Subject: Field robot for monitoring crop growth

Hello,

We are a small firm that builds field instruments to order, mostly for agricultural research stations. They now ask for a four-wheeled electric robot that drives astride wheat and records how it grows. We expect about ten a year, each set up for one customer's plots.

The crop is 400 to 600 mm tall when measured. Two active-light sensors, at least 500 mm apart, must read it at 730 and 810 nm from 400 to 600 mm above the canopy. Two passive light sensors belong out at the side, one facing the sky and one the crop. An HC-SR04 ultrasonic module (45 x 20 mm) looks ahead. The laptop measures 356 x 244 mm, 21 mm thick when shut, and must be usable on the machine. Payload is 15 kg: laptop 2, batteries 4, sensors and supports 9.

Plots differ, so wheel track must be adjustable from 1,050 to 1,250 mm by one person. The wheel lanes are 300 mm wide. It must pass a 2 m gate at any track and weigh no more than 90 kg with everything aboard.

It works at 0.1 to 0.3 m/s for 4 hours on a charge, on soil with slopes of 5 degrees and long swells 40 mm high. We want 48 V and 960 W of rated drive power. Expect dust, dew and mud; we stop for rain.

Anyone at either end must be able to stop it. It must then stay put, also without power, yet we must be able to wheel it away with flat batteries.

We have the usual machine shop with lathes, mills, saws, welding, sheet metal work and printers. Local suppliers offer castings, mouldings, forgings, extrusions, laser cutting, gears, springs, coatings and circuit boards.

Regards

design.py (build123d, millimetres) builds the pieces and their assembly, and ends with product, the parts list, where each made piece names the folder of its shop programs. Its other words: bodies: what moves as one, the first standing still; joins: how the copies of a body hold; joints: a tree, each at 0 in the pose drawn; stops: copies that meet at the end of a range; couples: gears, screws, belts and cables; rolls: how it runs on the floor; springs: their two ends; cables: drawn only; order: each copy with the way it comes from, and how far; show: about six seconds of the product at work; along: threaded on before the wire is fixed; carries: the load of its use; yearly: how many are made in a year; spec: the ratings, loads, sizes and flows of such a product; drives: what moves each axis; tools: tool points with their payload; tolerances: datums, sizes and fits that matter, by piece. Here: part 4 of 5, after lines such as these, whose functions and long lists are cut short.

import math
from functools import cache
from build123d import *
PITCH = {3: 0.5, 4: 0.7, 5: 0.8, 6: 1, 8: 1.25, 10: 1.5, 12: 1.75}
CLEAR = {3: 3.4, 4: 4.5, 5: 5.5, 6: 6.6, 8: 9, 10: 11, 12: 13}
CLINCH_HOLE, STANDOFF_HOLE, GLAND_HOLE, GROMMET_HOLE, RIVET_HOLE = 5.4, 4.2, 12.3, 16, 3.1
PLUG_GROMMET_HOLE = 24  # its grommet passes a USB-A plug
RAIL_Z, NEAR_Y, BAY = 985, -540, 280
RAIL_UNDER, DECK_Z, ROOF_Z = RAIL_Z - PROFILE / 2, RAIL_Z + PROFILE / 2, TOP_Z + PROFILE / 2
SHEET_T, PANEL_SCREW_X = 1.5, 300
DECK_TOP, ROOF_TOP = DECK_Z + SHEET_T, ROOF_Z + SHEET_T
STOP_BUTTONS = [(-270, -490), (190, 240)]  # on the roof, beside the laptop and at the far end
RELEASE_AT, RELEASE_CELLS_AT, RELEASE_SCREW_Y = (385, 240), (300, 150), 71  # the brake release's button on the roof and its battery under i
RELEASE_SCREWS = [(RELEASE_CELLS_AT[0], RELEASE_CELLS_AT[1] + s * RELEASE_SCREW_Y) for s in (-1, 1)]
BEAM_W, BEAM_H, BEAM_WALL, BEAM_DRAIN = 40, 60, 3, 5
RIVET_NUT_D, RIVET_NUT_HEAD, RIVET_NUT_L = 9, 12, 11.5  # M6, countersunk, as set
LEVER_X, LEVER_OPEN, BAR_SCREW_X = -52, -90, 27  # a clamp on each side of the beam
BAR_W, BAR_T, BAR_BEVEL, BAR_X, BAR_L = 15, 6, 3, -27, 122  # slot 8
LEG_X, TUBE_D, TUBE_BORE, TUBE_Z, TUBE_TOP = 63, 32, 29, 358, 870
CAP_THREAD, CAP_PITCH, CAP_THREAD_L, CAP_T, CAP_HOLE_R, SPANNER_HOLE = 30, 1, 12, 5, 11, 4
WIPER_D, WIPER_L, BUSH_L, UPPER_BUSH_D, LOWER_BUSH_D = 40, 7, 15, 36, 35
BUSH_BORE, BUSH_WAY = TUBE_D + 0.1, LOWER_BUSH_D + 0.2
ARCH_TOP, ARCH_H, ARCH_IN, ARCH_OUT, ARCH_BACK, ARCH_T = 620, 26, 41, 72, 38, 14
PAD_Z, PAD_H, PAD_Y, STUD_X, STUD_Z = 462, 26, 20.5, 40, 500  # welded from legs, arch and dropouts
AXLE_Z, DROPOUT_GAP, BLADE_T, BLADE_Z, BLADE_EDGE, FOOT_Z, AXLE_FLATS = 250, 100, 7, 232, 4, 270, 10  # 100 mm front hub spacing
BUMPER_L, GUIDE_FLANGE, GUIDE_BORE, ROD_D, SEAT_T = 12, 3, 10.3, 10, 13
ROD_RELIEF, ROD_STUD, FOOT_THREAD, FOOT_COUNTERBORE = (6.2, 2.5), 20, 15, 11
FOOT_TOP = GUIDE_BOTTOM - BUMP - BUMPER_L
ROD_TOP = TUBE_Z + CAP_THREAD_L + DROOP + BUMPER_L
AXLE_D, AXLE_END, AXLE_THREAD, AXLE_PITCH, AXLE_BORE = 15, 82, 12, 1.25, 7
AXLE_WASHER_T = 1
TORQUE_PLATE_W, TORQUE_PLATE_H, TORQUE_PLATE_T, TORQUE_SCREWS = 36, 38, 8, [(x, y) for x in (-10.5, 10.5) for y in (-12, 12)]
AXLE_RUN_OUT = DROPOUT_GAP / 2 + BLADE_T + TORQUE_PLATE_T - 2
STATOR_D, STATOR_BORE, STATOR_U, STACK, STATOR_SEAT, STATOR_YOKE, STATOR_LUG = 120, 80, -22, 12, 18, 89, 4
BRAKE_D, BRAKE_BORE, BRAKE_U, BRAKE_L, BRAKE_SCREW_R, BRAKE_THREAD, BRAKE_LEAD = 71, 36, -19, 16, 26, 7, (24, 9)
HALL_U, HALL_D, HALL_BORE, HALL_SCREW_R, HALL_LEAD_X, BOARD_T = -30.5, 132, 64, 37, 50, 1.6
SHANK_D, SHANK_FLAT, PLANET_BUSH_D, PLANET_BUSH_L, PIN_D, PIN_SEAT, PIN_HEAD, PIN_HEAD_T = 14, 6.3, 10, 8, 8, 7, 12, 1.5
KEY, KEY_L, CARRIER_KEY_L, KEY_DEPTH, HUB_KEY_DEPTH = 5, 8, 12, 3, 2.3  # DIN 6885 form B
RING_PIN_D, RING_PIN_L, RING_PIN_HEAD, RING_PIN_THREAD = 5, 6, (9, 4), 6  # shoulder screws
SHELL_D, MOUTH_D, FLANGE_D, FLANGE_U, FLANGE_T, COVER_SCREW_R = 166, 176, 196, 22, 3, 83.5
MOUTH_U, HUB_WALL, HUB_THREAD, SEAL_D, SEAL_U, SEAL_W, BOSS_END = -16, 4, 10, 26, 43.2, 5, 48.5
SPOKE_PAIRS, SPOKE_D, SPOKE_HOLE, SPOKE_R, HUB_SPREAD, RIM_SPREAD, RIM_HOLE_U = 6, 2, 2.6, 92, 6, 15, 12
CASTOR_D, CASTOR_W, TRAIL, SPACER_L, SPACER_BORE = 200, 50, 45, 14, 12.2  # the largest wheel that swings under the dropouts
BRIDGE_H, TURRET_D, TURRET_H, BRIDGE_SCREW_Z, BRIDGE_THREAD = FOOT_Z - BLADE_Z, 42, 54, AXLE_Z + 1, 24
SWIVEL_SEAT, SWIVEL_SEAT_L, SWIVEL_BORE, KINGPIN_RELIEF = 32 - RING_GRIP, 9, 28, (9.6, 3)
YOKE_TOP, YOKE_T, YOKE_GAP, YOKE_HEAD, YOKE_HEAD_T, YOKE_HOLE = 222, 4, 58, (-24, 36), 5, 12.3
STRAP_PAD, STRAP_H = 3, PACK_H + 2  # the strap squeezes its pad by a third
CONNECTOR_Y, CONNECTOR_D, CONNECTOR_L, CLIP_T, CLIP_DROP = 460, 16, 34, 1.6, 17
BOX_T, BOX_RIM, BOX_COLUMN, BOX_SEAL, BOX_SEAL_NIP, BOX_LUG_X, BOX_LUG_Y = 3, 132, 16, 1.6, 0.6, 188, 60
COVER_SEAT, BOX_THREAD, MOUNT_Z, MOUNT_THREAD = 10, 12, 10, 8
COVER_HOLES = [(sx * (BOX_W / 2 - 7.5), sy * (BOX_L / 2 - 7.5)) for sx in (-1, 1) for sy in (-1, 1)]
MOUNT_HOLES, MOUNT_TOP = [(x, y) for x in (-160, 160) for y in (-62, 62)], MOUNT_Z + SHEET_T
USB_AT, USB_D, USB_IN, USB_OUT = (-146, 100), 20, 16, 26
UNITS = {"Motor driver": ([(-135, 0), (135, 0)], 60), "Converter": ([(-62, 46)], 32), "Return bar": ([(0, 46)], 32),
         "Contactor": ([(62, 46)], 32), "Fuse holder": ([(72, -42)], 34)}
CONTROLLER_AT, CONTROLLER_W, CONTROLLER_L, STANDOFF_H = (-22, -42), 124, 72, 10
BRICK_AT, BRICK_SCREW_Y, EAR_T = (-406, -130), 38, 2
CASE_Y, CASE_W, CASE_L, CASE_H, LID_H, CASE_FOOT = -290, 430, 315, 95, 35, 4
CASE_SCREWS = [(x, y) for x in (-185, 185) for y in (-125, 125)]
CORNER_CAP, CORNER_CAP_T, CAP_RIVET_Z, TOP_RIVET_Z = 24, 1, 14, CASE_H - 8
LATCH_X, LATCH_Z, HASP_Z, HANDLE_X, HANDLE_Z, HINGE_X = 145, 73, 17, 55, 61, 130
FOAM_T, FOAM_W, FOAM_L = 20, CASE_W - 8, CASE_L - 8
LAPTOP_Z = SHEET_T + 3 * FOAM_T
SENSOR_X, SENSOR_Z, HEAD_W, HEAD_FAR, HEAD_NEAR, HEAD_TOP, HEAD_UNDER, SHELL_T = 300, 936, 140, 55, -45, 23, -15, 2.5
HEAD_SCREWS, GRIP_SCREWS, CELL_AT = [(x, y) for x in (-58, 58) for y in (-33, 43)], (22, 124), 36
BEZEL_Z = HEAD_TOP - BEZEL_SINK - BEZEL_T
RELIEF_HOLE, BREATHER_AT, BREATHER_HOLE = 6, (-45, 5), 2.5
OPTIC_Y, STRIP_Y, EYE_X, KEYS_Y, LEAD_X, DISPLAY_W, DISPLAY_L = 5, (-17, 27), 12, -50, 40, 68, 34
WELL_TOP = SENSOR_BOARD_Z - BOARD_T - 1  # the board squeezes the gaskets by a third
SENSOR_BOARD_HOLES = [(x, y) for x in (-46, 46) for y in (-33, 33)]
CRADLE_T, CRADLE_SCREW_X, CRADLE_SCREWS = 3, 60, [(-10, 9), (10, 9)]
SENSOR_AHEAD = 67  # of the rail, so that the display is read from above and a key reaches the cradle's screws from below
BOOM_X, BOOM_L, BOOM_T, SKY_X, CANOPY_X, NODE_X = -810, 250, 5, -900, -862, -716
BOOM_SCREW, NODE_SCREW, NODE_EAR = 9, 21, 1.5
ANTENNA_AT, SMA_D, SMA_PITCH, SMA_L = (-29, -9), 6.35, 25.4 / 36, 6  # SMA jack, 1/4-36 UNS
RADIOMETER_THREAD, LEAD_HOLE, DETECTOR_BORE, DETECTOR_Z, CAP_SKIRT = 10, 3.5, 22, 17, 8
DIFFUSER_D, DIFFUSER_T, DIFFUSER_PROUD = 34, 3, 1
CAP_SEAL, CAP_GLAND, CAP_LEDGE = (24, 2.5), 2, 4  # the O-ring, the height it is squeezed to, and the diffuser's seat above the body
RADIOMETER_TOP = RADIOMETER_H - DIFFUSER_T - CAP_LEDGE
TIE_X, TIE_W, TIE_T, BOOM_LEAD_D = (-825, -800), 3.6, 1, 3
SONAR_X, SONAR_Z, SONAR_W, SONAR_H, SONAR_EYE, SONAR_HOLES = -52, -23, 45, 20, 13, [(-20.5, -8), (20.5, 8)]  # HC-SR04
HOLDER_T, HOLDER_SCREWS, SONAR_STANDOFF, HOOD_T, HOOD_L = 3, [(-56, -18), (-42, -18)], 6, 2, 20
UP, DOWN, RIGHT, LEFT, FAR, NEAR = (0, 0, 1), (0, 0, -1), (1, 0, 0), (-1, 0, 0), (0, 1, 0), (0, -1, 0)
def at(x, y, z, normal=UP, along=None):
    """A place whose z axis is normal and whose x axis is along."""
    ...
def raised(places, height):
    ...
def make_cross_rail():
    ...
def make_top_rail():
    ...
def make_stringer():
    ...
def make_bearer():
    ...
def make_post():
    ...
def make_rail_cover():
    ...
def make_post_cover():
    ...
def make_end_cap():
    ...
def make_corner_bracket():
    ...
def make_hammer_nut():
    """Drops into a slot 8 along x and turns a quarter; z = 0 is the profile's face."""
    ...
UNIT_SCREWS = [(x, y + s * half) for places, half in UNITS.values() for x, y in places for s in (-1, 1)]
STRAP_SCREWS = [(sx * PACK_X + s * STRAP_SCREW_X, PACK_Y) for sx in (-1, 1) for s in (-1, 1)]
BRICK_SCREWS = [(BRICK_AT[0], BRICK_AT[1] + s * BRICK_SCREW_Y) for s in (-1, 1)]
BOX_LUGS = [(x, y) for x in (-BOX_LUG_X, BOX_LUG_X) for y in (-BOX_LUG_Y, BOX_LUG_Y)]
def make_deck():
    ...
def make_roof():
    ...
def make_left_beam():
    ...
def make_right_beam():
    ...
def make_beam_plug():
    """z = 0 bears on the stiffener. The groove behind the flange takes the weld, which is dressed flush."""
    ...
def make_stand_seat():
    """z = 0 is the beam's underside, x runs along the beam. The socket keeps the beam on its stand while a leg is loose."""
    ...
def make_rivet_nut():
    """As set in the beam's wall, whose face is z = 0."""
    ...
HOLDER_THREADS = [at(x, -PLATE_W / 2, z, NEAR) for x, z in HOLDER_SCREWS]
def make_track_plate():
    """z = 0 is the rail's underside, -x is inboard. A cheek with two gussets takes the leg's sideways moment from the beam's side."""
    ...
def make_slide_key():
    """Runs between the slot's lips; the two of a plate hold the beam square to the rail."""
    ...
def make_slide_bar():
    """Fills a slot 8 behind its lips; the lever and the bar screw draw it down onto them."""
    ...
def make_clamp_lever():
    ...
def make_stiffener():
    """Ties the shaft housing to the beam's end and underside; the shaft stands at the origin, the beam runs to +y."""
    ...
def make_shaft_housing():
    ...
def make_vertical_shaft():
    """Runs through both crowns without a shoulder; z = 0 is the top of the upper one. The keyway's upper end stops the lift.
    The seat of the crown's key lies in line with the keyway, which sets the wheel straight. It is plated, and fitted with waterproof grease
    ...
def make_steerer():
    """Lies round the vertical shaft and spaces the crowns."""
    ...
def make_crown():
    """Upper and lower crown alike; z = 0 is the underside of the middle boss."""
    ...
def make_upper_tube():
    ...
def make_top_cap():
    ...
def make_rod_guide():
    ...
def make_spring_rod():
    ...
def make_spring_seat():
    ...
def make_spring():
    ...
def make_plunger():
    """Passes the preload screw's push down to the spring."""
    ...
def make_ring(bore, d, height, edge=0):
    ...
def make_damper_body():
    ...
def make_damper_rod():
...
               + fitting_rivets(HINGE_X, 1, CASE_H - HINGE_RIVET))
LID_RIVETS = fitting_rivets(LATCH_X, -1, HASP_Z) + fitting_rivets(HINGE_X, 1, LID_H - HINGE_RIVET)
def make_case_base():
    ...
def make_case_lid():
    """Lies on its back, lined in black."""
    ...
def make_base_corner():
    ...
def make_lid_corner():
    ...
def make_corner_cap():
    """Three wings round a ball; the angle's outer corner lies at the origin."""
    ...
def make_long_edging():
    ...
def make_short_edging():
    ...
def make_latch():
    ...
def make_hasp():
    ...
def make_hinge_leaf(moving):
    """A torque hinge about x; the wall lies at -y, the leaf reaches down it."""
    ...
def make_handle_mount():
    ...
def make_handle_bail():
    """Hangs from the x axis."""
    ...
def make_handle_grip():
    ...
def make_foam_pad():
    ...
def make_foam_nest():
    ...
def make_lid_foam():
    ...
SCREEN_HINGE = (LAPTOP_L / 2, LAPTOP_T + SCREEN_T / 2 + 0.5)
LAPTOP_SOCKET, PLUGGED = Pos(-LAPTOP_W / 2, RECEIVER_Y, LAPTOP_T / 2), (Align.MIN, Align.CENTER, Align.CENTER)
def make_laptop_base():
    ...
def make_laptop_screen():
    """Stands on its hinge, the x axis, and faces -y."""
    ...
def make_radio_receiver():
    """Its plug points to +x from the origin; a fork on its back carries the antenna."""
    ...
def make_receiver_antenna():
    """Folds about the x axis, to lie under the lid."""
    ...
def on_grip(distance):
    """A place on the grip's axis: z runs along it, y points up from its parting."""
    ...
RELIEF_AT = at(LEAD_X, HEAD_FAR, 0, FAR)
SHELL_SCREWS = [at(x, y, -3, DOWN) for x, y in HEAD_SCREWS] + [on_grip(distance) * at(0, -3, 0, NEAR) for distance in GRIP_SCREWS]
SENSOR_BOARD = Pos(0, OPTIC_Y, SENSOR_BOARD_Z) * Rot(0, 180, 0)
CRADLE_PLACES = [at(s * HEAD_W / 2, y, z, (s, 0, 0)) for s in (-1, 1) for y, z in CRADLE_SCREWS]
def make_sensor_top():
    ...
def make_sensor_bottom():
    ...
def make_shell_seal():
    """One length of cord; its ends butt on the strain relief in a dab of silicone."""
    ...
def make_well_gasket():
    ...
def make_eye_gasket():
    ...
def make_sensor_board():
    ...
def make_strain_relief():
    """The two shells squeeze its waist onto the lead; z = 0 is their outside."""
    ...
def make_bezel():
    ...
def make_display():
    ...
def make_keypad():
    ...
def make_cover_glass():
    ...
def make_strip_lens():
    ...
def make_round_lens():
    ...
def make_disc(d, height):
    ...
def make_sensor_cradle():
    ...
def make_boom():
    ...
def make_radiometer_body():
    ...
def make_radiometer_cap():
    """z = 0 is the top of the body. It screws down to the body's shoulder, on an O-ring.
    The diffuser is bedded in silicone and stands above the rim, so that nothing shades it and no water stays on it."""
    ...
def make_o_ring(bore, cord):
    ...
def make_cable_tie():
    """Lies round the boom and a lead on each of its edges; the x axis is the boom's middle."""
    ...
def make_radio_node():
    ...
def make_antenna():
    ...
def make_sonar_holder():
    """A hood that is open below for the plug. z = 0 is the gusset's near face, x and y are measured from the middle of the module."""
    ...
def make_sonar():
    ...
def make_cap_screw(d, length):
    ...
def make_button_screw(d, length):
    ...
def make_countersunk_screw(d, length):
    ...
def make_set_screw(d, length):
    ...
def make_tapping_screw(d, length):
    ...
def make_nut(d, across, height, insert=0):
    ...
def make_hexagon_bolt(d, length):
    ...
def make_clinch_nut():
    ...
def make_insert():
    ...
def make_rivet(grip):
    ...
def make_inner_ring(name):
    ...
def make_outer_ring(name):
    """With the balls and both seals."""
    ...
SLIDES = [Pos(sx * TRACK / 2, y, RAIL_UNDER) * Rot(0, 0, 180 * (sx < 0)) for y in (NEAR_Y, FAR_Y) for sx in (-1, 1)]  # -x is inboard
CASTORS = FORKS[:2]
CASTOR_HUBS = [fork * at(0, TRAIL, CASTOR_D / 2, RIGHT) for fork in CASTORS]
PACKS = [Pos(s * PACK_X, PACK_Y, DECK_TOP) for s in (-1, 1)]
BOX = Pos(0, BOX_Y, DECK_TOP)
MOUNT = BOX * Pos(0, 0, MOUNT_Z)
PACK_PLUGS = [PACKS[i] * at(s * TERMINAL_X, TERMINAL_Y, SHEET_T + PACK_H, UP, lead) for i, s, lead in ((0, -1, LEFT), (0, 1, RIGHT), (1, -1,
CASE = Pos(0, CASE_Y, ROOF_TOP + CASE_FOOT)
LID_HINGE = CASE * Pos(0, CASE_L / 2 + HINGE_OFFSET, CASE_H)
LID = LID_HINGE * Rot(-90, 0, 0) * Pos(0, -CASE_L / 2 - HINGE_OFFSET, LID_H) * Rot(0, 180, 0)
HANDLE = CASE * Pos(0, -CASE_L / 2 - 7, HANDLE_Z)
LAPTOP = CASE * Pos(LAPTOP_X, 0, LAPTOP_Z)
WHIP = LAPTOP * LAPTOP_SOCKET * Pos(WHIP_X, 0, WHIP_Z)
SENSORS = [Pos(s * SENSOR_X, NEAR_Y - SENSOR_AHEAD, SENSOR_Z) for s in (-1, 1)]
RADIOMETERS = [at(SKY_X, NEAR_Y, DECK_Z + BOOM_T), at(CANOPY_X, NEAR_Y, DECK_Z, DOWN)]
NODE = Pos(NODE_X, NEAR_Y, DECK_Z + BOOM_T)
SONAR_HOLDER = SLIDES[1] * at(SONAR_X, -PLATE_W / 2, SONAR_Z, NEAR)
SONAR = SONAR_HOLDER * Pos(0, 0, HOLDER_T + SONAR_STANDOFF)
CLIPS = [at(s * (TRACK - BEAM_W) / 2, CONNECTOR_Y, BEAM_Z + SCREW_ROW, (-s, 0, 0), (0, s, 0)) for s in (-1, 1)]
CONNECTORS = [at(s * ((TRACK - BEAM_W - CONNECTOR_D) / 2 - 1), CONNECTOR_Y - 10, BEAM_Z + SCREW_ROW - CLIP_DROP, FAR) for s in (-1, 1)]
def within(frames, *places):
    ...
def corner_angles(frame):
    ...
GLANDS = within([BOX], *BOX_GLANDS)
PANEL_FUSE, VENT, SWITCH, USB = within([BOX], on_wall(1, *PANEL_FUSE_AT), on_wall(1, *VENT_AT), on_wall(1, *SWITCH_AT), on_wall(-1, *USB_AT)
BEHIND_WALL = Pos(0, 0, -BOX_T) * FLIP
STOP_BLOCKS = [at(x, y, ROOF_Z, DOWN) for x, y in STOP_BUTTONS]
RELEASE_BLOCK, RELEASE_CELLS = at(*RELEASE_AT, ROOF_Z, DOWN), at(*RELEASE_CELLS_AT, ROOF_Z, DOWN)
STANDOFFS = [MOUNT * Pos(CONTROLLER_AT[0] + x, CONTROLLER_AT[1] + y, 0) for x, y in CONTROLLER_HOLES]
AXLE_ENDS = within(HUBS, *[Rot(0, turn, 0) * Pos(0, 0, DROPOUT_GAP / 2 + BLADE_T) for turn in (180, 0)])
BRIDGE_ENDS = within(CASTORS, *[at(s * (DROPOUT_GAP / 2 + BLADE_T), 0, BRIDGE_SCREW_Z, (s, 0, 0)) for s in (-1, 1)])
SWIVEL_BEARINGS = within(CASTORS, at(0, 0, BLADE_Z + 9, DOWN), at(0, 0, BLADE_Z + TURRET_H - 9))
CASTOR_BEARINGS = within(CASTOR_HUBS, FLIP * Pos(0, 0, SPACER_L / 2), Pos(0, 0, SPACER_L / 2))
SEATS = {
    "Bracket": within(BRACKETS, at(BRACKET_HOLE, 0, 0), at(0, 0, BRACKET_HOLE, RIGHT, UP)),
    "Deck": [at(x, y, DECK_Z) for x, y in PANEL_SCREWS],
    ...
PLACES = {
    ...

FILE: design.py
    "Axle nut": raised(AXLE_ENDS, TORQUE_PLATE_T),
    # castors
    "Castor bridge": raised(CASTORS, BLADE_Z),
    "Bridge washer": BRIDGE_ENDS,
    "Bridge screw": raised(BRIDGE_ENDS, 2),
    "Swivel bearing inner": SWIVEL_BEARINGS,
    "Swivel bearing outer": SWIVEL_BEARINGS,
    "Kingpin": raised(CASTORS, YOKE_TOP),
    "Kingpin spacer": raised(CASTORS, BLADE_Z + SWIVEL_SEAT_L),
    "Kingpin washer": raised(CASTORS, BLADE_Z + TURRET_H),
    "Kingpin nut": within(CASTORS, at(0, 0, YOKE_TOP - YOKE_HEAD_T, DOWN), at(0, 0, BLADE_Z + TURRET_H + 2.5)),
    "Yoke head": raised(CASTORS, YOKE_TOP - YOKE_HEAD_T),
    "Yoke cheek": within(CASTORS, *[at(x, 0, YOKE_TOP, RIGHT) for x in (-YOKE_GAP / 2 - YOKE_T, YOKE_GAP / 2)]),
    "Castor hub": CASTOR_HUBS,
    "Castor tyre": CASTOR_HUBS,
    "Castor tube": CASTOR_HUBS,
    "Castor bearing inner": CASTOR_BEARINGS,
    "Castor bearing outer": CASTOR_BEARINGS,
    "Castor spacer": within(CASTOR_HUBS, *[Pos(0, 0, u) for u in (-YOKE_GAP / 2, -SPACER_L / 2, YOKE_GAP / 2 - SPACER_L)]),
    "Castor bolt": raised(CASTOR_HUBS, YOKE_GAP / 2 + YOKE_T),
    "Castor nut": within(CASTOR_HUBS, at(0, 0, -YOKE_GAP / 2 - YOKE_T, DOWN)),
    # power and control
    "Battery tray": PACKS,
    "Battery": raised(PACKS, SHEET_T),
    "Battery lid": raised(PACKS, SHEET_T),
    "Battery strap": raised(PACKS, SHEET_T),
    "Strap pad": raised(PACKS, SHEET_T + STRAP_H - STRAP_PAD),
    "Strap screw": [Pos(x, y, DECK_TOP + 2 * SHEET_T) for x, y in STRAP_SCREWS],
    "Pack plug": PACK_PLUGS,
    "Charge cap": within(raised(PACKS, SHEET_T), CHARGE_AT),
    "Control box": [BOX],
    "Box washer": [BOX * Pos(x, y, BOX_T) for x, y in BOX_LUGS],
    "Box screw": [BOX * Pos(x, y, BOX_T + 0.8) for x, y in BOX_LUGS],
    "Box cover": raised([BOX], BOX_RIM),
    "Box seal": raised([BOX], BOX_RIM),
    "Cover screw": [BOX * Pos(x, y, BOX_RIM + COVER_SEAT) for x, y in COVER_HOLES],
    "Mounting plate": [MOUNT],
    "Mounting screw": [MOUNT * Pos(x, y, SHEET_T) for x, y in MOUNT_HOLES],
    "Box clinch nut": [MOUNT * at(x, y, 0, DOWN) for x, y in UNIT_SCREWS],
    **{name: [MOUNT * Pos(x, y, SHEET_T) for x, y in places] for name, (places, _) in UNITS.items()},
    "Unit screw": [MOUNT * Pos(x, y, SHEET_T + EAR_T) for x, y in UNIT_SCREWS],
    "Standoff": STANDOFFS,
    "Controller board": [MOUNT * Pos(*CONTROLLER_AT, STANDOFF_H)],
    "Controller screw": raised(STANDOFFS, STANDOFF_H + BOARD_T),
    "Cable gland": GLANDS,
    "Gland nut": within(GLANDS, BEHIND_WALL),
    "Panel fuse": [PANEL_FUSE],
    "Fuse nut": [PANEL_FUSE * BEHIND_WALL],
    "Vent": [VENT],
    "Vent nut": [VENT * BEHIND_WALL],
    "USB socket": [USB],
    "USB nut": [USB * BEHIND_WALL],
    "Main switch knob": [SWITCH],
    "Main switch block": [SWITCH * BEHIND_WALL],
    "Stop button": [Pos(x, y, ROOF_TOP) for x, y in STOP_BUTTONS],
    "Stop contact block": STOP_BLOCKS,
    "Release button": [Pos(*RELEASE_AT, ROOF_TOP)],
    "Release contact block": [RELEASE_BLOCK],
    "Release battery": [RELEASE_CELLS],
    "Release screw": [Pos(x, y, ROOF_TOP) for x, y in RELEASE_SCREWS],
    "Release nut": [at(x, y, ROOF_Z - EAR_T, DOWN) for x, y in RELEASE_SCREWS],
    "Laptop converter": [Pos(*BRICK_AT, DECK_TOP)],
    "Converter screw": [Pos(x, y, DECK_TOP + EAR_T) for x, y in BRICK_SCREWS],
    "Connector clip": CLIPS,
    "Clip screw": raised(CLIPS, CLIP_T),
    "Motor socket": CONNECTORS,
    "Motor plug": within(CONNECTORS, Rot(0, 180, 0)),
    # computer case
    "Case base": [CASE],
    "Base corner": corner_angles(CASE),
    "Case lid": [LID],
    "Lid corner": corner_angles(LID),
    "Long edging": [frame * Pos(0, s * (CASE_L - SHEET_T) / 2, z) for frame, z in ((CASE, CASE_H), (LID, LID_H)) for s in (-1, 1)],
    "Short edging": [frame * at(s * (CASE_W - SHEET_T) / 2, 0, z, UP, FAR) for frame, z in ((CASE, CASE_H), (LID, LID_H)) for s in (-1, 1)],
    "Base rivet": raised(within([CASE], *BASE_RIVETS), SHEET_T),
    "Lid rivet": raised(within([LID], *LID_RIVETS), SHEET_T),
    "Corner cap": corner_angles(CASE) + corner_angles(LID),
    "Cap rivet": raised(within([CASE, LID], *CAP_RIVETS), SHEET_T + CORNER_CAP_T),
    "Latch": [CASE * at(s * LATCH_X, -CASE_L / 2, LATCH_Z, NEAR) for s in (-1, 1)],
    "Hasp": [LID * at(s * LATCH_X, -CASE_L / 2, HASP_Z, NEAR) for s in (1, -1)],
    "Base hinge leaf": [LID_HINGE * Pos(s * HINGE_X, 0, 0) for s in (-1, 1)],
    "Lid hinge leaf": [LID_HINGE * Pos(s * HINGE_X, 0, 0) * Rot(-90, 0, 0) * Rot(0, 180, 0) for s in (-1, 1)],
    "Handle mount": [CASE * at(s * HANDLE_X, -CASE_L / 2, HANDLE_Z, NEAR) for s in (-1, 1)],
    "Handle bail": [HANDLE],
    "Handle grip": [HANDLE],
    "Case foot": [CASE * Pos(x, y, -CASE_FOOT) for x, y in CASE_SCREWS],
    "Case screw": [CASE * Pos(x, y, SHEET_T) for x, y in CASE_SCREWS],
    "Case nut": [at(x, y + CASE_Y, ROOF_Z, DOWN) for x, y in CASE_SCREWS],
    "Foam pad": [CASE * Pos(0, 0, SHEET_T + k * FOAM_T) for k in range(3)],
    "Foam nest": [CASE * Pos(0, 0, LAPTOP_Z)],
    "Lid foam": [LID * Pos(0, 0, SHEET_T)],
    "Laptop": [LAPTOP],
    "Laptop screen": [LAPTOP * Pos(0, *SCREEN_HINGE)],
    "Radio receiver": [LAPTOP * LAPTOP_SOCKET],
    "Receiver antenna": [WHIP],
    # sensors
    "Sensor top": SENSORS,
    "Sensor bottom": SENSORS,
    "Shell screw": within(SENSORS, *SHELL_SCREWS),
    "Sensor board": within(SENSORS, SENSOR_BOARD),
    "Board screw": within(SENSORS, *[SENSOR_BOARD * Pos(x, y, BOARD_T) for x, y in SENSOR_BOARD_HOLES]),
    "Bezel": within(SENSORS, Pos(0, OPTIC_Y, BEZEL_Z)),
    "Display": within(SENSORS, Pos(0, OPTIC_Y, BEZEL_Z)),
    "Keypad": within(SENSORS, Pos(0, KEYS_Y, HEAD_TOP - SHELL_T)),
    "Strain relief": within(SENSORS, RELIEF_AT),
    "Shell seal": SENSORS,
    "Breather": within(SENSORS, Pos(*BREATHER_AT, HEAD_UNDER + SHELL_T)),
    "Sensor insert": within(SENSORS, *CRADLE_PLACES),
    "Sensor cell": within(SENSORS, on_grip(CELL_AT)),
    "Cover glass": within(SENSORS, *[Pos(0, y, HEAD_UNDER) for y in STRIP_Y]),
    "Strip lens": within(SENSORS, *[Pos(0, y, HEAD_UNDER + 6.5) for y in STRIP_Y]),
    "Round lens": within(SENSORS, *[Pos(s * EYE_X, OPTIC_Y, -3) for s in (-1, 1)]),
    "Well gasket": within(SENSORS, *[Pos(0, y, WELL_TOP) for y in STRIP_Y]),
    "Eye gasket": within(SENSORS, *[Pos(s * EYE_X, OPTIC_Y, WELL_TOP) for s in (-1, 1)]),
    "Red edge filter": within(SENSORS, Pos(-EYE_X, OPTIC_Y, HEAD_UNDER)),
    "Infrared filter": within(SENSORS, Pos(EYE_X, OPTIC_Y, HEAD_UNDER)),
    "Sensor cradle": within(SENSORS, Pos(0, SENSOR_AHEAD, RAIL_UNDER - SENSOR_Z) * Rot(0, 180, 0)),
    "Cradle screw": raised(SEATS["Cradle"], CRADLE_T),
    "Sensor screw": raised(within(SENSORS, *CRADLE_PLACES), CRADLE_T),
    "Boom": [Pos(BOOM_X, NEAR_Y, DECK_Z)],
    "Boom screw": raised(SEATS["Boom"], BOOM_T),
    "Node screw": [NODE * Pos(s * NODE_SCREW, 0, NODE_EAR) for s in (-1, 1)],
    "Radio node": [NODE],
    "Antenna": [NODE * Pos(*ANTENNA_AT, NODE_EAR)],
    "Radiometer body": RADIOMETERS,
    "Radiometer detector": raised(RADIOMETERS, DETECTOR_Z),
    "Diffuser": raised(RADIOMETERS, RADIOMETER_TOP + CAP_LEDGE),
    "Cap seal": raised(RADIOMETERS, RADIOMETER_TOP + CAP_GLAND / 2),
    "Radiometer cap": raised(RADIOMETERS, RADIOMETER_TOP),
    "Cable tie": [Pos(x, NEAR_Y, DECK_Z + BOOM_T / 2) for x in TIE_X],
    "Radiometer screw": within(RADIOMETERS, at(0, 0, -BOOM_T, DOWN)),
    "Sonar holder": [SONAR_HOLDER],
    "Holder washer": raised(within([SLIDES[1]], *HOLDER_THREADS), HOLDER_T),
    "Holder screw": raised(within([SLIDES[1]], *HOLDER_THREADS), HOLDER_T + 0.8),
    "Ultrasonic module": [SONAR],
    "Sonar screw": [SONAR * Pos(x, y, BOARD_T) for x, y in SONAR_HOLES],
}


def copies(name, piece):
    return [place * piece for place in PLACES[name]]


if __name__ == "__main__":
    hammer_nut, rivet_nut, rivet = make_hammer_nut(), make_rivet_nut(), make_rivet(2 * SHEET_T)
    assembly = Compound(children=[
        *copies("Cross rail", make_cross_rail()),  # Cross rail
        *copies("Top rail", make_top_rail()),  # Top rail
        *copies("Stringer", make_stringer()),  # Stringer
        *copies("Bearer", make_bearer()),  # Bearer
        *copies("Post", make_post()),  # Post
        *copies("Post screw", make_button_screw(8, 20)),  # Post screw
        *copies("Stringer screw", make_button_screw(8, 20)),  # Stringer screw
        *copies("Corner bracket", make_corner_bracket()),  # Corner bracket
        *copies("Bracket nut", hammer_nut),  # Bracket nut
        *copies("Bracket screw", make_button_screw(6, 12)),  # Bracket screw
        *copies("Rail cover", make_rail_cover()),  # Rail cover
        *copies("Post cover", make_post_cover()),  # Post cover
        *copies("End cap", make_end_cap()),  # End cap
        *copies("Deck", make_deck()),  # Deck
        *copies("Deck nut", hammer_nut),  # Deck nut
        *copies("Deck screw", make_button_screw(6, 10)),  # Deck screw
        *copies("Deck clinch nut", make_clinch_nut()),  # Deck clinch nut
        *copies("Deck grommet", make_grommet(GROMMET_HOLE)),  # Deck grommet
        *copies("Roof", make_roof()),  # Roof
        *copies("Roof nut", hammer_nut),  # Roof nut
        *copies("Roof screw", make_button_screw(6, 10)),  # Roof screw
        *copies("Grommet", make_grommet(PLUG_GROMMET_HOLE)),  # Grommet
        *copies("Stop nut", hammer_nut),  # Stop nut
        *copies("Stop screw", make_cap_screw(6, 8)),  # Stop screw
        *copies("Left beam", make_left_beam()),  # Left beam
        *copies("Right beam", make_right_beam()),  # Right beam
        *copies("Beam plug", make_beam_plug()),  # Beam plug
        *copies("Track plate", make_track_plate()),  # Track plate
        *copies("Plate nut", rivet_nut),  # Plate nut
        *copies("Plate screw", make_countersunk_screw(6, 20)),  # Plate screw
        *copies("Cheek nut", rivet_nut),  # Cheek nut
        *copies("Cheek screw", make_cap_screw(6, 20)),  # Cheek screw
        *copies("Slide key", make_slide_key()),  # Slide key
        *copies("Slide bar", make_slide_bar()),  # Slide bar
        *copies("Clamp lever", make_clamp_lever()),  # Clamp lever
        *copies("Bar screw", make_cap_screw(6, 16)),  # Bar screw
        *copies("Stiffener", make_stiffener()),  # Stiffener
        *copies("Beam screw", make_cap_screw(8, 20)),  # Beam screw
        *copies("Toe nut", rivet_nut),  # Toe nut
        *copies("Toe screw", make_cap_screw(6, 20)),  # Toe screw
        *copies("Stand seat", make_stand_seat()),  # Stand seat
        *copies("Stand nut", rivet_nut),  # Stand nut
        *copies("Stand screw", make_cap_screw(6, 20)),  # Stand screw
        *copies("Shaft housing", make_shaft_housing()),  # Shaft housing
        *copies("Housing screw", make_cap_screw(5, 35)),  # Housing screw
        *copies("Guide screw", make_set_screw(5, 10)),  # Guide screw
        *copies("Vertical shaft", make_vertical_shaft()),  # Vertical shaft
        *copies("Steerer", make_steerer()),  # Steerer
        *copies("Crown key", make_key(KEY_L)),  # Crown key
        *copies("Crown", make_crown()),  # Crown
        *copies("Pinch screw", make_cap_screw(5, 16)),  # Pinch screw
        *copies("Upper tube", make_upper_tube()),  # Upper tube
        *copies("Stop ring", make_ring(TUBE_D - 1, 39, 24, 2)),  # Stop ring
        *copies("Top cap", make_top_cap()),  # Top cap
        *copies("Preload screw", make_set_screw(8, 25)),  # Preload screw
        *copies("Plunger", make_plunger()),  # Plunger
        *copies("Near spring", make_spring()),  # Near spring
        *copies("Far spring", make_spring()),  # Far spring
        *copies("Rod guide", make_rod_guide()),  # Rod guide
        *copies("Damper rod", make_damper_rod()),  # Damper rod
        *copies("Lower leg", make_lower_leg()),  # Lower leg
        *copies("Dropout", make_dropout()),  # Dropout
        *copies("Arch", make_arch()),  # Arch
        *copies("Brake stud", make_brake_stud()),  # Brake stud
        *copies("Hose guide", make_hose_guide()),  # Hose guide
        *copies("Lower bush", make_bush(BUSH_BORE, LOWER_BUSH_D, BUSH_L)),  # Lower bush
        *copies("Upper bush", make_bush(BUSH_BORE, UPPER_BUSH_D, BUSH_L)),  # Upper bush
        *copies("Wiper seal", make_wiper()),  # Wiper seal
        *copies("Spring rod", make_spring_rod()),  # Spring rod
        *copies("Spring seat", make_spring_seat()),  # Spring seat
        *copies("Bump stop", make_ring(ROD_D - 0.3, 25, BUMPER_L, 2)),  # Bump stop
        *copies("Rebound stop", make_ring(ROD_D - 0.3, 25, BUMPER_L, 2)),  # Rebound stop
        *copies("Damper body", make_damper_body()),  # Damper body
        *copies("Foot screw", make_cap_screw(6, 25)),  # Foot screw
        *copies("Axle", make_axle()),  # Axle
        *copies("Stator carrier", make_stator_carrier()),  # Stator carrier
        *copies("Stator", make_stator()),  # Stator
        *copies("Winding", make_winding()),  # Winding
        *copies("Magnet ring", make_magnet_ring()),  # Magnet ring
        *copies("Brake", make_brake()),  # Brake
        *copies("Brake disc", make_brake_disc()),  # Brake disc
        *copies("Brake screw", make_button_screw(3, 8)),  # Brake screw
        *copies("Hall board", make_hall_board()),  # Hall board
        *copies("Hall board screw", make_button_screw(3, 6)),  # Hall board screw
        *copies("Rotor bell", make_rotor_bell()),  # Rotor bell
        *copies("Rotor hub", make_rotor_hub()),  # Rotor hub
        *copies("Rotor screw", make_countersunk_screw(4, 6)),  # Rotor screw
        *copies("Rotor bearing inner", make_inner_ring("6802")),  # Rotor bearing inner
        *copies("Rotor bearing outer", make_outer_ring("6802")),  # Rotor bearing outer
        *copies("Sun gear", make_sun_gear()),  # Sun gear
        *copies("Axle sleeve", make_axle_sleeve()),  # Axle sleeve
        *copies("Key", make_key(KEY_L)),  # Key
        *copies("Carrier key", make_key(CARRIER_KEY_L)),  # Carrier key
        *copies("Cable bush", make_cable_bush()),  # Cable bush
        *copies("Lead grommet", make_lead_grommet()),  # Lead grommet
        *copies("Planet carrier", make_planet_carrier()),  # Planet carrier
        *copies("Planet pin", make_planet_pin()),  # Planet pin
        *copies("Planet gear", make_planet_gear()),  # Planet gear
        *copies("Planet pinion", make_planet_pinion()),  # Planet pinion
        *copies("Planet bush", make_bush(PIN_D + 0.02, PLANET_BUSH_D, PLANET_BUSH_L)),  # Planet bush
        *copies("Circlip", make_circlip()),  # Circlip
        *copies("Shim pack", make_shim_pack()),  # Shim pack
        *copies("Ring gear", make_ring_gear()),  # Ring gear
        *copies("Ring bush", make_ring_bush()),  # Ring bush
        *copies("Ring screw", make_shoulder_screw()),  # Ring screw
        *copies("Hub shell", make_hub_shell()),  # Hub shell
        *copies("Hub cover", make_hub_cover()),  # Hub cover
        *copies("Hub bearing inner", make_inner_ring("6002")),  # Hub bearing inner
        *copies("Hub bearing outer", make_outer_ring("6002")),  # Hub bearing outer
        *copies("Lip seal", make_ring(AXLE_D, SEAL_D, SEAL_W)),  # Lip seal
        *copies("Hub screw", make_button_screw(4, 12)),  # Hub screw
        *copies("Rim", make_rim()),  # Rim
        *copies("Spoke", make_spoke()),  # Spoke
        *copies("Nipple", make_nipple()),  # Nipple
        *copies("Rim strip", make_rim_strip()),  # Rim strip
        *copies("Valve", make_valve()),  # Valve
        *copies("Tyre", make_tyre()),  # Tyre
        *copies("Axle washer", make_ring(AXLE_THREAD + 0.1, 18, AXLE_WASHER_T)),  # Axle washer
        *copies("Torque plate", make_torque_plate()),  # Torque plate
        *copies("Torque screw", make_countersunk_screw(4, 14)),  # Torque screw
        *copies("Axle nut", make_nut(12, 18, 10.8, 3.6)),  # Axle nut
        *copies("Castor bridge", make_castor_bridge()),  # Castor bridge
        *copies("Bridge washer", make_ring(10.5, 20, 2)),  # Bridge washer
        *copies("Bridge screw", make_cap_screw(10, 30)),  # Bridge screw
        *copies("Swivel bearing inner", make_inner_ring("6002")),  # Swivel bearing inner
        *copies("Swivel bearing outer", make_outer_ring("6002")),  # Swivel bearing outer
        *copies("Kingpin", make_kingpin()),  # Kingpin
        *copies("Kingpin spacer", make_kingpin_spacer()),  # Kingpin spacer
        *copies("Kingpin washer", make_ring(13, 24, 2.5)),  # Kingpin washer
        *copies("Kingpin nut", make_nut(12, 18, 10.8, 3.6)),  # Kingpin nut
        *copies("Yoke head", make_yoke_head()),  # Yoke head
        *copies("Yoke cheek", make_yoke_cheek()),  # Yoke cheek
        *copies("Castor hub", make_castor_hub()),  # Castor hub
        *copies("Castor tyre", make_castor_tyre()),  # Castor tyre
        *copies("Castor tube", make_castor_tube()),  # Castor tube
        *copies("Castor bearing inner", make_inner_ring("6001")),  # Castor bearing inner
        *copies("Castor bearing outer", make_outer_ring("6001")),  # Castor bearing outer
        *copies("Castor spacer", make_castor_spacer()),  # Castor spacer
        *copies("Castor bolt", make_hexagon_bolt(12, 85)),  # Castor bolt
        *copies("Castor nut", make_nut(12, 18, 10.8, 3.6)),  # Castor nut
        *copies("Battery tray", make_pack_tray()),  # Battery tray

        *copies("Battery", make_pack_case()),  # Battery
        *copies("Battery lid", make_pack_lid()),  # Battery lid
        *copies("Battery strap", make_pack_strap()),  # Battery strap
        *copies("Strap pad", make_strap_pad()),  # Strap pad
        *copies("Strap screw", make_cap_screw(4, 8)),  # Strap screw
        *copies("Pack plug", make_pack_plug()),  # Pack plug
        *copies("Charge cap", make_charge_cap()),  # Charge cap
        *copies("Control box", make_control_box()),  # Control box
        *copies("Box washer", make_ring(4.3, 9, 0.8)),  # Box washer
        *copies("Box screw", make_button_screw(4, 10)),  # Box screw
        *copies("Mounting plate", make_mounting_plate()),  # Mounting plate
        *copies("Mounting screw", make_button_screw(4, 8)),  # Mounting screw
        *copies("Box clinch nut", make_clinch_nut()),  # Box clinch nut
        *copies("Box cover", make_box_cover()),  # Box cover
        *copies("Box seal", make_box_seal()),  # Box seal
        *copies("Cover screw", make_cap_screw(4, 20)),  # Cover screw
        *copies("Motor driver", make_motor_driver()),  # Motor driver
        *copies("Converter", make_converter()),  # Converter
        *copies("Return bar", make_return_bar()),  # Return bar
        *copies("Contactor", make_contactor()),  # Contactor
        *copies("Fuse holder", make_fuse_holder()),  # Fuse holder
        *copies("Unit screw", make_cap_screw(4, 8)),  # Unit screw
        *copies("Standoff", make_ring(3, STANDOFF_HOLE, STANDOFF_H)),  # Standoff
        *copies("Controller board", make_controller_board()),  # Controller board
        *copies("Controller screw", make_button_screw(3, 6)),  # Controller screw
        *copies("Cable gland", make_gland()),  # Cable gland
        *copies("Gland nut", make_nut(12, 18, 6)),  # Gland nut
        *copies("Panel fuse", make_panel_fuse()),  # Panel fuse
        *copies("Fuse nut", make_nut(12, 18, 6)),  # Fuse nut
        *copies("Vent", make_vent()),  # Vent
        *copies("Vent nut", make_nut(12, 18, 6)),  # Vent nut
        *copies("USB socket", make_usb_socket()),  # USB socket
        *copies("USB nut", make_nut(USB_D, 24, 6)),  # USB nut
        *copies("Main switch knob", make_switch_knob()),  # Main switch knob
        *copies("Main switch block", make_switch_block()),  # Main switch block
        *copies("Stop button", make_stop_button()),  # Stop button
        *copies("Stop contact block", make_stop_contacts()),  # Stop contact block
        *copies("Release button", make_release_button()),  # Release button
        *copies("Release contact block", make_stop_contacts()),  # Release contact block
        *copies("Release battery", make_release_battery()),  # Release battery
        *copies("Release screw", make_button_screw(4, 10)),  # Release screw
        *copies("Release nut", make_nut(4, 7, 3.2, 1.8)),  # Release nut
        *copies("Laptop converter", make_laptop_converter()),  # Laptop converter
        *copies("Converter screw", make_cap_screw(4, 8)),  # Converter screw
        *copies("Connector clip", make_connector_clip()),  # Connector clip
        *copies("Clip nut", rivet_nut),  # Clip nut
        *copies("Clip screw", make_button_screw(6, 16)),  # Clip screw
        *copies("Motor socket", make_connector_half(True)),  # Motor socket
        *copies("Motor plug", make_connector_half(False)),  # Motor plug
        *copies("Case base", make_case_base()),  # Case base
        *copies("Base corner", make_base_corner()),  # Base corner
        *copies("Case lid", make_case_lid()),  # Case lid
        *copies("Lid corner", make_lid_corner()),  # Lid corner
        *copies("Long edging", make_long_edging()),  # Long edging
        *copies("Short edging", make_short_edging()),  # Short edging
        *copies("Base rivet", rivet),  # Base rivet
        *copies("Lid rivet", rivet),  # Lid rivet
        *copies("Corner cap", make_corner_cap()),  # Corner cap
        *copies("Cap rivet", make_rivet(2 * SHEET_T + CORNER_CAP_T)),  # Cap rivet
        *copies("Latch", make_latch()),  # Latch
        *copies("Hasp", make_hasp()),  # Hasp
        *copies("Base hinge leaf", make_hinge_leaf(False)),  # Base hinge leaf
        *copies("Lid hinge leaf", make_hinge_leaf(True)),  # Lid hinge leaf
        *copies("Handle mount", make_handle_mount()),  # Handle mount
        *copies("Handle bail", make_handle_bail()),  # Handle bail
        *copies("Handle grip", make_handle_grip()),  # Handle grip
        *copies("Case foot", make_ring(CLEAR[6], 22, CASE_FOOT, 0.8)),  # Case foot
        *copies("Case screw", make_button_screw(6, 16)),  # Case screw
        *copies("Case nut", make_nut(6, 10, 5.2, 1.8)),  # Case nut
        *copies("Foam pad", make_foam_pad()),  # Foam pad
        *copies("Foam nest", make_foam_nest()),  # Foam nest
        *copies("Lid foam", make_lid_foam()),  # Lid foam
        *copies("Laptop", make_laptop_base()),  # Laptop
        *copies("Laptop screen", make_laptop_screen()),  # Laptop screen
        *copies("Radio receiver", make_radio_receiver()),  # Radio receiver
        *copies("Receiver antenna", make_receiver_antenna()),  # Receiver antenna
        *copies("Sensor top", make_sensor_top()),  # Sensor top
        *copies("Sensor bottom", make_sensor_bottom()),  # Sensor bottom
        *copies("Shell screw", make_tapping_screw(2.9, 9.5)),  # Shell screw
        *copies("Sensor board", make_sensor_board()),  # Sensor board
        *copies("Board screw", make_tapping_screw(2.9, 9.5)),  # Board screw
        *copies("Bezel", make_bezel()),  # Bezel
        *copies("Display", make_display()),  # Display
        *copies("Keypad", make_keypad()),  # Keypad
        *copies("Strain relief", make_strain_relief()),  # Strain relief
        *copies("Shell seal", make_shell_seal()),  # Shell seal
        *copies("Breather", make_disc(10, 0.3)),  # Breather
        *copies("Sensor insert", make_insert()),  # Sensor insert
        *copies("Sensor cell", make_disc(18.6, 68)),  # Sensor cell
        *copies("Cover glass", make_cover_glass()),  # Cover glass
        *copies("Strip lens", make_strip_lens()),  # Strip lens
        *copies("Round lens", make_round_lens()),  # Round lens
        *copies("Well gasket", make_well_gasket()),  # Well gasket
        *copies("Eye gasket", make_eye_gasket()),  # Eye gasket
        *copies("Red edge filter", make_disc(8, 1.5)),  # Red edge filter
        *copies("Infrared filter", make_disc(8, 1.5)),  # Infrared filter
        *copies("Sensor cradle", make_sensor_cradle()),  # Sensor cradle
        *copies("Cradle nut", hammer_nut),  # Cradle nut
        *copies("Cradle screw", make_button_screw(6, 10)),  # Cradle screw
        *copies("Sensor screw", make_button_screw(4, 8)),  # Sensor screw
        *copies("Boom", make_boom()),  # Boom
        *copies("Boom nut", hammer_nut),  # Boom nut
        *copies("Boom screw", make_countersunk_screw(6, 12)),  # Boom screw
        *copies("Node screw", make_button_screw(4, 6)),  # Node screw
        *copies("Radio node", make_radio_node()),  # Radio node
        *copies("Antenna", make_antenna()),  # Antenna
        *copies("Radiometer body", make_radiometer_body()),  # Radiometer body
        *copies("Radiometer detector", make_disc(21.6, 16)),  # Radiometer detector
        *copies("Diffuser", make_disc(DIFFUSER_D, DIFFUSER_T)),  # Diffuser
        *copies("Cap seal", make_o_ring(*CAP_SEAL)),  # Cap seal
        *copies("Cable tie", make_cable_tie()),  # Cable tie
        *copies("Radiometer cap", make_radiometer_cap()),  # Radiometer cap
        *copies("Radiometer screw", make_button_screw(5, 12)),  # Radiometer screw
        *copies("Sonar holder", make_sonar_holder()),  # Sonar holder
        *copies("Holder washer", make_ring(4.3, 9, 0.8)),  # Holder washer
        *copies("Holder screw", make_button_screw(4, 10)),  # Holder screw
        *copies("Ultrasonic module", make_sonar()),  # Ultrasonic module
        *copies("Sonar screw", make_tapping_screw(2.2, 6.5)),  # Sonar screw
    ])


# ================================================================ product
ALLOY, PROFILE_ALLOY, SHEET_ALLOY, ACETAL = "aluminium 6061-T6", "aluminium 6063-T6", "aluminium 5052-H32", "acetal (POM)"
SILVER, BLACK, WHITE, PALE = "anodised aluminium", "#1c1d21 anodised aluminium", "white paint", "#c4c6cf plastic"
MOTOR = "frameless brushless outrunner motor 120 x 12, 48 V 10 A 480 W, N35SH magnets, with Hall sensor feedback"
BRAKE = "spring-applied holding brake 3.2 N m, 71 x 36 x 16, released by 12 V 6 W"
DAMPER = "hydraulic fork damper cartridge, 80 mm stroke"
CONNECTOR = "keyed inline hub motor connector IP67 with a 9.8 mm plug, 3 poles of 15 A and 7 of 2 A"
ISOLATOR = "rotary isolator switch 60 V DC 40 A, IP65, size 22"
PACK = "lithium battery pack 24 V 10 Ah for use in series, with BMS protection, thermistor, 30 A fuse, two touch-proof sockets and a charge socket"
ENCLOSURE = "polycarbonate enclosure IP65, 360 x 180 x 150, with lugs and threaded inserts, ordered with its holes"
USB_COUPLER = "USB panel feed-through socket IP67, M20"
RECEIVER = "ZigBee coordinator USB stick, 5 V, with an antenna on a friction hinge"


def made(folder, material, finish, **more):
    return {"folder": folder, "material": material, "finish": finish, **more}


def bought(name, finish=None, grams=None, **more):
    finish = finish or ("stainless steel" if name.startswith(("ISO", "TAPPING")) else None)
    return {key: value for key, value in {"bought": name, "finish": finish, "grams": grams, **more}.items() if value}


def thread(male, d, start, end, pitch=None):
    """start and end are points, or heights on the piece's axis."""
    start, end = (list(p) if isinstance(p, tuple) else [0, 0, p] for p in (start, end))
    return {"male": male, "d": d, "pitch": pitch or PITCH[d], "from": start, "to": end}


def fine(male, start, end):
    return thread(male, CAP_THREAD, start, end, CAP_PITCH)


def spoke_thread():
    elbow, bed = spoke_line(1)
    tip = Vector(math.hypot(bed.X - elbow.X, bed.Y - elbow.Y), 0, bed.Z - FLANGE_U)
    return tuple(tip), tuple(tip - (tip - Vector(0, 0, elbow.Z - FLANGE_U)).normalized() * 13)


HAMMER_NUT = bought("hammer nut M6, slot 8", "zinc steel", 3.5, material="mild steel S235", threads=[thread(False, 6, -0.5, -7)])
RIVET_NUT = bought("countersunk rivet nut M6, knurled, grip 1.5 to 4", "zinc steel", 3.6, material="cold-heading steel C10C", set=True,
                   threads=[thread(False, 6, -BEAM_WALL - 2, -RIVET_NUT_L)])
SHORT_KEY = bought("parallel key DIN 6885 B 5 x 5 x 8", "steel", 1.6, material="steel C45")
ELASTOMER = bought("elastomer bumper 25 x 10 x 12", "#d9b44a rubber", 6, material="rubber NBR")
PIECES = {
    "Cross rail": made("cross_rail", PROFILE_ALLOY, SILVER),
    "Top rail": made("top_rail", PROFILE_ALLOY, SILVER),
    "Stringer": made("stringer", PROFILE_ALLOY, SILVER),
    "Bearer": made("bearer", PROFILE_ALLOY, SILVER),
    "Post": made("post", PROFILE_ALLOY, SILVER),
    "Post screw": bought("ISO7380 M8x20"),
    "Stringer screw": bought("ISO7380 M8x20"),
    "Corner bracket": bought("die-cast corner bracket 30 x 30, slot 8", "aluminium", 22, material="aluminium A380"),
    "Bracket nut": HAMMER_NUT,
    "Bracket screw": bought("ISO7380 M6x12"),
    "Rail cover": made("rail_cover", "PVC", "black plastic"),
    "Post cover": made("post_cover", "PVC", "black plastic"),
    "End cap": bought("profile end cap 30 x 30", "black plastic", 3, material="PA6-GF30"),
    "Deck": made("deck", SHEET_ALLOY, SILVER),
    "Deck nut": HAMMER_NUT,
    "Deck screw": bought("ISO7380 M6x10"),
    "Deck clinch nut": bought("CLINCH M4"),
    "Deck grommet": bought("cable grommet 11 x 16 x 1.5", "black rubber", 1, material="rubber EPDM"),
    "Roof": made("roof", SHEET_ALLOY, SILVER),
    "Roof nut": HAMMER_NUT,
    "Roof screw": bought("ISO7380 M6x10"),
    "Grommet": bought("cable grommet 19 x 24 x 1.5", "black rubber", 2, material="rubber EPDM"),
    "Stop nut": HAMMER_NUT,
    "Stop screw": bought("ISO4762 M6x8"),
    "Left beam": made("left_beam", ALLOY, SILVER),
    "Right beam": made("right_beam", ALLOY, SILVER),
    "Beam plug": made("beam_plug", ALLOY, SILVER),
    "Track plate": made("track_plate", ALLOY, SILVER),
    "Plate nut": RIVET_NUT,
    "Cheek nut": RIVET_NUT,
    "Cheek screw": bought("ISO4762 M6x20"),
    "Slide key": made("slide_key", ACETAL, "black plastic"),
    "Plate screw": bought("ISO10642 M6x20"),
    "Slide bar": made("slide_bar", "steel C45", "zinc steel", threads=[thread(False, 6, (x, 0, 0), (x, 0, BAR_T)) for x in (LEVER_X, BAR_SCREW_X)]),
    "Clamp lever": bought("adjustable clamp lever M6 x 16, long hub", "black paint", 80, material="zinc", threads=[thread(True, 6, 0, 16)]),
    "Bar screw": bought("ISO4762 M6x16"),
    "Stiffener": made("stiffener", ALLOY, SILVER),
    "Beam screw": bought("ISO4762 M8x20"),
    "Toe nut": RIVET_NUT,
    "Toe screw": bought("ISO4762 M6x20"),
    "Stand seat": made("stand_seat", ALLOY, SILVER),
    "Stand nut": RIVET_NUT,
    "Stand screw": bought("ISO4762 M6x20"),
    "Shaft housing": made("shaft_housing", ALLOY, SILVER),
    "Housing screw": bought("ISO4762 M5x35"),
    "Guide screw": bought("ISO4026 M5x10", material="stainless steel 316"),
    "Vertical shaft": made("vertical_shaft", "alloy steel 42CrMo4", "#202226 zinc steel"),
    "Steerer": made("steerer", ALLOY, "#a9b2b6 anodised aluminium"),
    "Crown key": SHORT_KEY,
    "Crown": made("crown", ALLOY, SILVER),
    "Pinch screw": bought("ISO4762 M5x16"),
    "Upper tube": made("upper_tube", "aluminium 7075-T6", "#8a8f88 anodised aluminium",
                       threads=[fine(False, 0, CAP_THREAD_L + 2), fine(False, TUBE_TOP - TUBE_Z, TUBE_TOP - TUBE_Z - CAP_THREAD_L - 2)]),
    "Stop ring": bought("fork stop ring 32 x 39 x 24", "black rubber", 10, material="rubber EPDM"),
    "Top cap": made("top_cap", ALLOY, BLACK, threads=[fine(True, -2, -CAP_THREAD_L)]),
    "Preload screw": bought("ISO4026 M8x25"),
    "Plunger": made("plunger", ACETAL, "black plastic"),
    "Near spring": made("near_spring", "spring steel", "steel"),
    "Far spring": made("far_spring", "spring steel", "steel"),
    "Rod guide": made("rod_guide", ACETAL, "white plastic", threads=[fine(True, -2, -CAP_THREAD_L)]),
    "Damper rod": bought(DAMPER, "chrome", 110, material="steel C45", threads=[thread(True, 8, 0, 16)]),
    "Lower leg": made("lower_leg", ALLOY, WHITE),
    "Dropout": made("dropout", ALLOY, WHITE),
    "Arch": made("arch", ALLOY, WHITE, threads=[thread(False, 8, (s * STUD_X, STUD_Z - PAD_Z, 0), (s * STUD_X, STUD_Z - PAD_Z, ARCH_T)) for s in (-1, 1)]),
    "Brake stud": bought("V-brake stud M8", "stainless steel", 14, material="stainless steel 304", threads=[thread(True, 8, 0, -12)]),
    "Hose guide": bought("stick-on hose guide 6 mm", "#3a3d40 plastic", 2, material="PA6"),
    "Lower bush": bought("PTFE-lined steel bush 32 x 35 x 15", "steel", 17, material="mild steel S235"),
    "Upper bush": bought("PTFE-lined steel bush 32 x 36 x 15", "steel", 23, material="mild steel S235"),
    "Wiper seal": bought("fork wiper seal 32 x 40", "black rubber", 5, material="rubber NBR"),
    "Spring rod": made("spring_rod", ALLOY, "aluminium", threads=[thread(True, 8, ROD_TOP - FOOT_TOP + ROD_RELIEF[1], ROD_TOP - FOOT_TOP + ROD_STUD)]),
    "Spring seat": made("spring_seat", ACETAL, "black plastic", threads=[thread(False, 8, 0, SEAT_T + 9)]),
    "Bump stop": ELASTOMER,
    "Rebound stop": ELASTOMER,
    "Damper body": bought(DAMPER, "blue anodised aluminium", 140, material=ALLOY, threads=[thread(False, 6, 0, 16)]),
    "Foot screw": bought("ISO4762 M6x25"),
    "Axle": made("axle", "alloy steel 42CrMo4", "zinc steel", threads=[thread(True, AXLE_THREAD, s * AXLE_END, s * AXLE_RUN_OUT, AXLE_PITCH) for s in (-1, 1)]),
    "Stator carrier": made("stator_carrier", ALLOY, "aluminium"),
    "Stator": bought(MOTOR, "dark grey steel", 360, material="electrical steel M400-50A"),
    "Winding": bought(MOTOR, "copper", 260, material="copper"),
    "Magnet ring": bought(MOTOR, "steel", 230, material="mild steel S235"),
    "Brake": bought(BRAKE, "zinc steel", 320, material="mild steel S235",
                    threads=[thread(False, 3, *[tuple(place.position + (0, 0, BRAKE_U - STATOR_U + u)) for u in (0, BRAKE_THREAD)]) for place in BRAKE_SCREWS]),
    "Brake disc": bought(BRAKE, "dark grey plastic", 10, material="phenolic laminate"),
    "Brake screw": bought("ISO7380 M3x8"),
    "Hall board": made("hall_board", "FR4", "green plastic"),
    "Hall board screw": bought("ISO7380 M3x6"),
    "Rotor bell": made("rotor_bell", ALLOY, "aluminium"),
    "Rotor hub": made("rotor_hub", "steel C45", "blackened steel"),
    "Rotor screw": bought("ISO10642 M4x6"),
    "Rotor bearing inner": bought("BEARING 6802"),
    "Rotor bearing outer": bought("BEARING 6802"),
    "Sun gear": made("sun_gear", "alloy steel 42CrMo4", "blackened steel"),
    "Axle sleeve": made("axle_sleeve", "stainless steel 303", "stainless steel"),
    "Key": SHORT_KEY,
    "Carrier key": bought("parallel key DIN 6885 B 5 x 5 x 12", "steel", 2.4, material="steel C45"),
    "Cable bush": bought("hub motor cable bush 6 x 7", "black rubber", 0.4, material="rubber EPDM"),
    "Lead grommet": bought("oval lead grommet 6.4 x 10", "black rubber", 0.3, material="rubber NBR"),
    "Planet carrier": made("planet_carrier", "steel C45", "blackened steel"),
    "Planet pin": made("planet_pin", "alloy steel 42CrMo4", "blackened steel"),
    "Planet gear": made("planet_gear", "steel C45", "blackened steel"),
    "Planet pinion": made("planet_pinion", "alloy steel 42CrMo4", "blackened steel"),
    "Planet bush": bought("PTFE-lined steel bush 8 x 10 x 8", "steel", 1.7, material="mild steel S235"),
    "Circlip": bought("circlip DIN 471 15 x 1", "blackened steel", 0.7, material="spring steel", flexible=True),
    "Shim pack": bought("pack of shim rings DIN 988, 15 x 21 x 0.7 nominal, picked for 0.05 to 0.15 of end play", "steel", 0.9, material="mild steel S235"),
    "Ring gear": bought("stock internal gear, module 1, 100 teeth, 130 x 10, ordered with six counterbored holes", "blackened steel", 390, material="steel C45"),
    "Ring bush": bought("rubber bush 5 x 8 x 5.5, 80 Shore A", "black rubber", 0.2, material="rubber NBR"),
    "Ring screw": bought("shoulder screw 5 x 6, thread M4 x 6, class 12.9", "blackened steel", 3.3, material="alloy steel 42CrMo4",
                         threads=[thread(True, 4, 0, -RING_PIN_THREAD)]),
    "Hub shell": made("hub_shell", ALLOY, BLACK),
    "Hub cover": made("hub_cover", ALLOY, BLACK),
    "Hub bearing inner": bought("BEARING 6002"),
    "Hub bearing outer": bought("BEARING 6002"),
    "Lip seal": bought("shaft lip seal 15 x 26 x 5", "black rubber", 4, material="rubber NBR"),
    "Hub screw": bought("ISO7380 M4x12"),
    "Rim": bought("welded tubeless rim 355 x 47 to ISO 5775, 24 holes", BLACK, 720, material=PROFILE_ALLOY),
    "Spoke": bought("spoke 14 G x 82, stainless", "black paint", 2.3, material="stainless steel 304", flexible=True, threads=[thread(True, SPOKE_D, *spoke_thread(), 0.45)]),
    "Nipple": bought("spoke nipple 14 G x 14", "nickel", 1.2, material="stainless steel 304", threads=[thread(False, SPOKE_D, -13, 1.2, 0.45)]),
    "Rim strip": bought("tubeless rim strip 355 x 39", "black rubber", 130, material="rubber EPDM"),
    "Valve": bought("snap-in tyre valve", "black rubber", 8, material="rubber EPDM"),
    "Tyre": bought("pneumatic tyre 70-355, 500 x 70, tubeless", "#4a433e rubber", 950, material="rubber NR"),
    "Axle washer": bought("support washer DIN 988 12 x 18 x 1, hardened", "steel", 1.1, material="spring steel"),
    "Torque plate": made("torque_plate", "wear steel 450 HB", "zinc steel"),
    "Torque screw": bought("ISO10642 M4x14"),
    "Axle nut": bought("ISO10511 M12x1.25"),
    "Castor bridge": made("castor_bridge", ALLOY, SILVER),
    "Bridge washer": bought("ISO7089 M10"),
    "Bridge screw": bought("ISO4762 M10x30"),
    "Swivel bearing inner": bought("BEARING 6002"),
    "Swivel bearing outer": bought("BEARING 6002"),
    "Kingpin": made("kingpin", "alloy steel 42CrMo4", "zinc steel"),
    "Kingpin spacer": made("kingpin_spacer", "stainless steel 303", "stainless steel"),
    "Kingpin washer": bought("ISO7089 M12"),
    "Kingpin nut": bought("ISO10511 M12"),
    "Yoke head": made("yoke_head", "structural steel S355", "zinc steel"),
    "Yoke cheek": made("yoke_cheek", "structural steel S355", "zinc steel"),
    "Castor hub": made("castor_hub", ALLOY, SILVER),
    "Castor tyre": bought("pneumatic tyre 200 x 50, 50-94, ribbed", "#4a433e rubber", 290, material="rubber NR"),
    "Castor tube": bought("inner tube 200 x 50 with a bent valve", "black rubber", 85, material="rubber NR"),
    "Castor bearing inner": bought("BEARING 6001"),
    "Castor bearing outer": bought("BEARING 6001"),
    "Castor spacer": made("castor_spacer", "stainless steel 303", "stainless steel"),
    "Castor bolt": bought("ISO4017 M12x85"),
    "Castor nut": bought("ISO10511 M12"),
    "Battery tray": made("battery_tray", SHEET_ALLOY, "black paint"),
    "Battery": bought(PACK, "#c81e10 plastic", 1650, material="ABS"),
    "Battery lid": bought(PACK, "black plastic", 350, material="ABS"),
    "Battery strap": made("battery_strap", SHEET_ALLOY, "black paint"),
    "Strap pad": made("strap_pad", "foam", "black foam"),
    "Strap screw": bought("ISO4762 M4x8"),
    "Pack plug": bought("right-angle battery plug 50 A, touch-proof, coded for its pole, IP67", "black plastic", 18, material="PA6-GF30 V0"),
    "Charge cap": bought("sealing cap for a 14 mm charge socket", "black rubber", 3, material="rubber EPDM"),
    "Control box": bought(ENCLOSURE, PALE, 820, material="PC V0", threads=[thread(False, 4, (x, y, z), (x, y, z - depth)) for (x, y, z), depth in BOX_THREADS]),
    "Box washer": bought("ISO7089 M4"),
    "Box screw": bought("ISO7380 M4x10"),
    "Mounting plate": made("mounting_plate", SHEET_ALLOY, "aluminium"),
    "Mounting screw": bought("ISO7380 M4x8"),
    "Box clinch nut": bought("CLINCH M4"),
    "Box cover": bought(ENCLOSURE, PALE, 300, material="PC V0"),
    "Box seal": bought(ENCLOSURE, "black foam", 3, material="foam"),
    "Cover screw": bought("ISO4762 M4x20"),
    "Motor driver": bought("reversible brushless driver 48 V 20 A with Hall inputs and electric brake", "aluminium", 260, material=PROFILE_ALLOY),
    "Converter": bought("DC-DC converter 48 V to 12 V 3 A, fused", "aluminium", 90, material="aluminium A380"),
    "Return bar": bought("bus bar 5 x M4, 100 A, insulated base", "black plastic", 50, material="PA6-GF30 V0"),
    "Contactor": bought("DC contactor 48 V 50 A, coil 12 V 3 W", "black plastic", 150, material="PBT-GF30 V0"),
    "Fuse holder": bought("fuse 30 A 80 V in its holder", "black plastic", 45, material="PA6-GF30 V0"),
    "Unit screw": bought("ISO4762 M4x8"),
    "Standoff": bought("STANDOFF M3x10"),
    "Controller board": made("controller_board", "FR4", "green plastic"),
    "Controller screw": bought("ISO7380 M3x6"),
    "Cable gland": bought("GLAND M12", "#b9bcc0 plastic"),
    "Gland nut": bought("ISO4035 M12x1.5"),
    "Panel fuse": bought("fuse 5 A 125 V DC, 5 x 20, in a sealed panel holder M12", "black plastic", 7, material="PBT-GF30 V0", threads=[thread(True, 12, 0, -11, 1.5)]),
    "Fuse nut": bought("ISO4035 M12x1.5"),
    "Vent": bought("membrane vent plug IP67, M12", "#b9bcc0 plastic", 3, material="PA6", threads=[thread(True, 12, 0, -10, 1.5)]),
    "Vent nut": bought("ISO4035 M12x1.5"),
    "USB socket": bought(USB_COUPLER, "black plastic", 16, material="PA6-GF30 V0", threads=[thread(True, USB_D, 0, -USB_IN, 1.5)]),
    "USB nut": bought("gland lock nut M20 x 1.5", "black plastic", 2, material="PA6-GF30 V0", threads=[thread(False, USB_D, 0, 6, 1.5)]),
    "Main switch knob": bought(ISOLATOR, "black plastic", 35, material="PA6-GF30 V0", threads=[thread(True, 22, 0, -14, 1.5)]),
    "Main switch block": bought(ISOLATOR, "black plastic", 90, material="PA6-GF30 V0", threads=[thread(False, 22, 0, 15, 1.5)]),
    "Stop button": bought("emergency stop button, latching mushroom head 40 mm, IP65, size 22", "red plastic", 35, material="PC", threads=[thread(True, 22, 0, -14, 1.5)]),
    "Stop contact block": bought("stop switch contact block 1 NC 10 A, potted, with collar", "black plastic", 30, material="PA6-GF30 V0", threads=[thread(False, 22, 0, 15, 1.5)]),
    "Release button": bought("push button, spring return, guarded, IP65, size 22", "black plastic", 18, material="PC", threads=[thread(True, 22, 0, -14, 1.5)]),
    "Release contact block": bought("switch contact block, 2 changeover contacts 5 A, break before make, potted, with collar", "black plastic", 35,
                                    material="PA6-GF30 V0", threads=[thread(False, 22, 0, 15, 1.5)]),
    "Release battery": bought("sealed battery box 12 V 3 Ah with eight FR6 (AA) primary cells, a 2 A fuse and a lead", "black plastic", 190, material="ABS"),
    "Release screw": bought("ISO7380 M4x10"),
    "Release nut": bought("ISO10511 M4"),
    "Laptop converter": bought("DC-DC converter 48 V to 19 V 4.7 A, potted, fused", "black plastic", 280, material="aluminium A380"),
    "Converter screw": bought("ISO4762 M4x8"),
    "Connector clip": bought("P-clip 16 x 12 for M6", "stainless steel", 6, material="stainless steel 304"),
    "Clip nut": RIVET_NUT,
    "Clip screw": bought("ISO7380 M6x16"),
    "Motor socket": bought(CONNECTOR, "black plastic", 14, material="PA6-GF30 V0"),
    "Motor plug": bought(CONNECTOR, "black plastic", 6, material="PA6-GF30 V0"),
    "Case base": made("case_base", SHEET_ALLOY, SILVER),
    "Base corner": made("base_corner", PROFILE_ALLOY, SILVER),
    "Case lid": made("case_lid", SHEET_ALLOY, SILVER, inside="#14161f paint"),
    "Lid corner": made("lid_corner", PROFILE_ALLOY, SILVER),
    "Long edging": made("long_edging", PROFILE_ALLOY, SILVER),
    "Short edging": made("short_edging", PROFILE_ALLOY, SILVER),
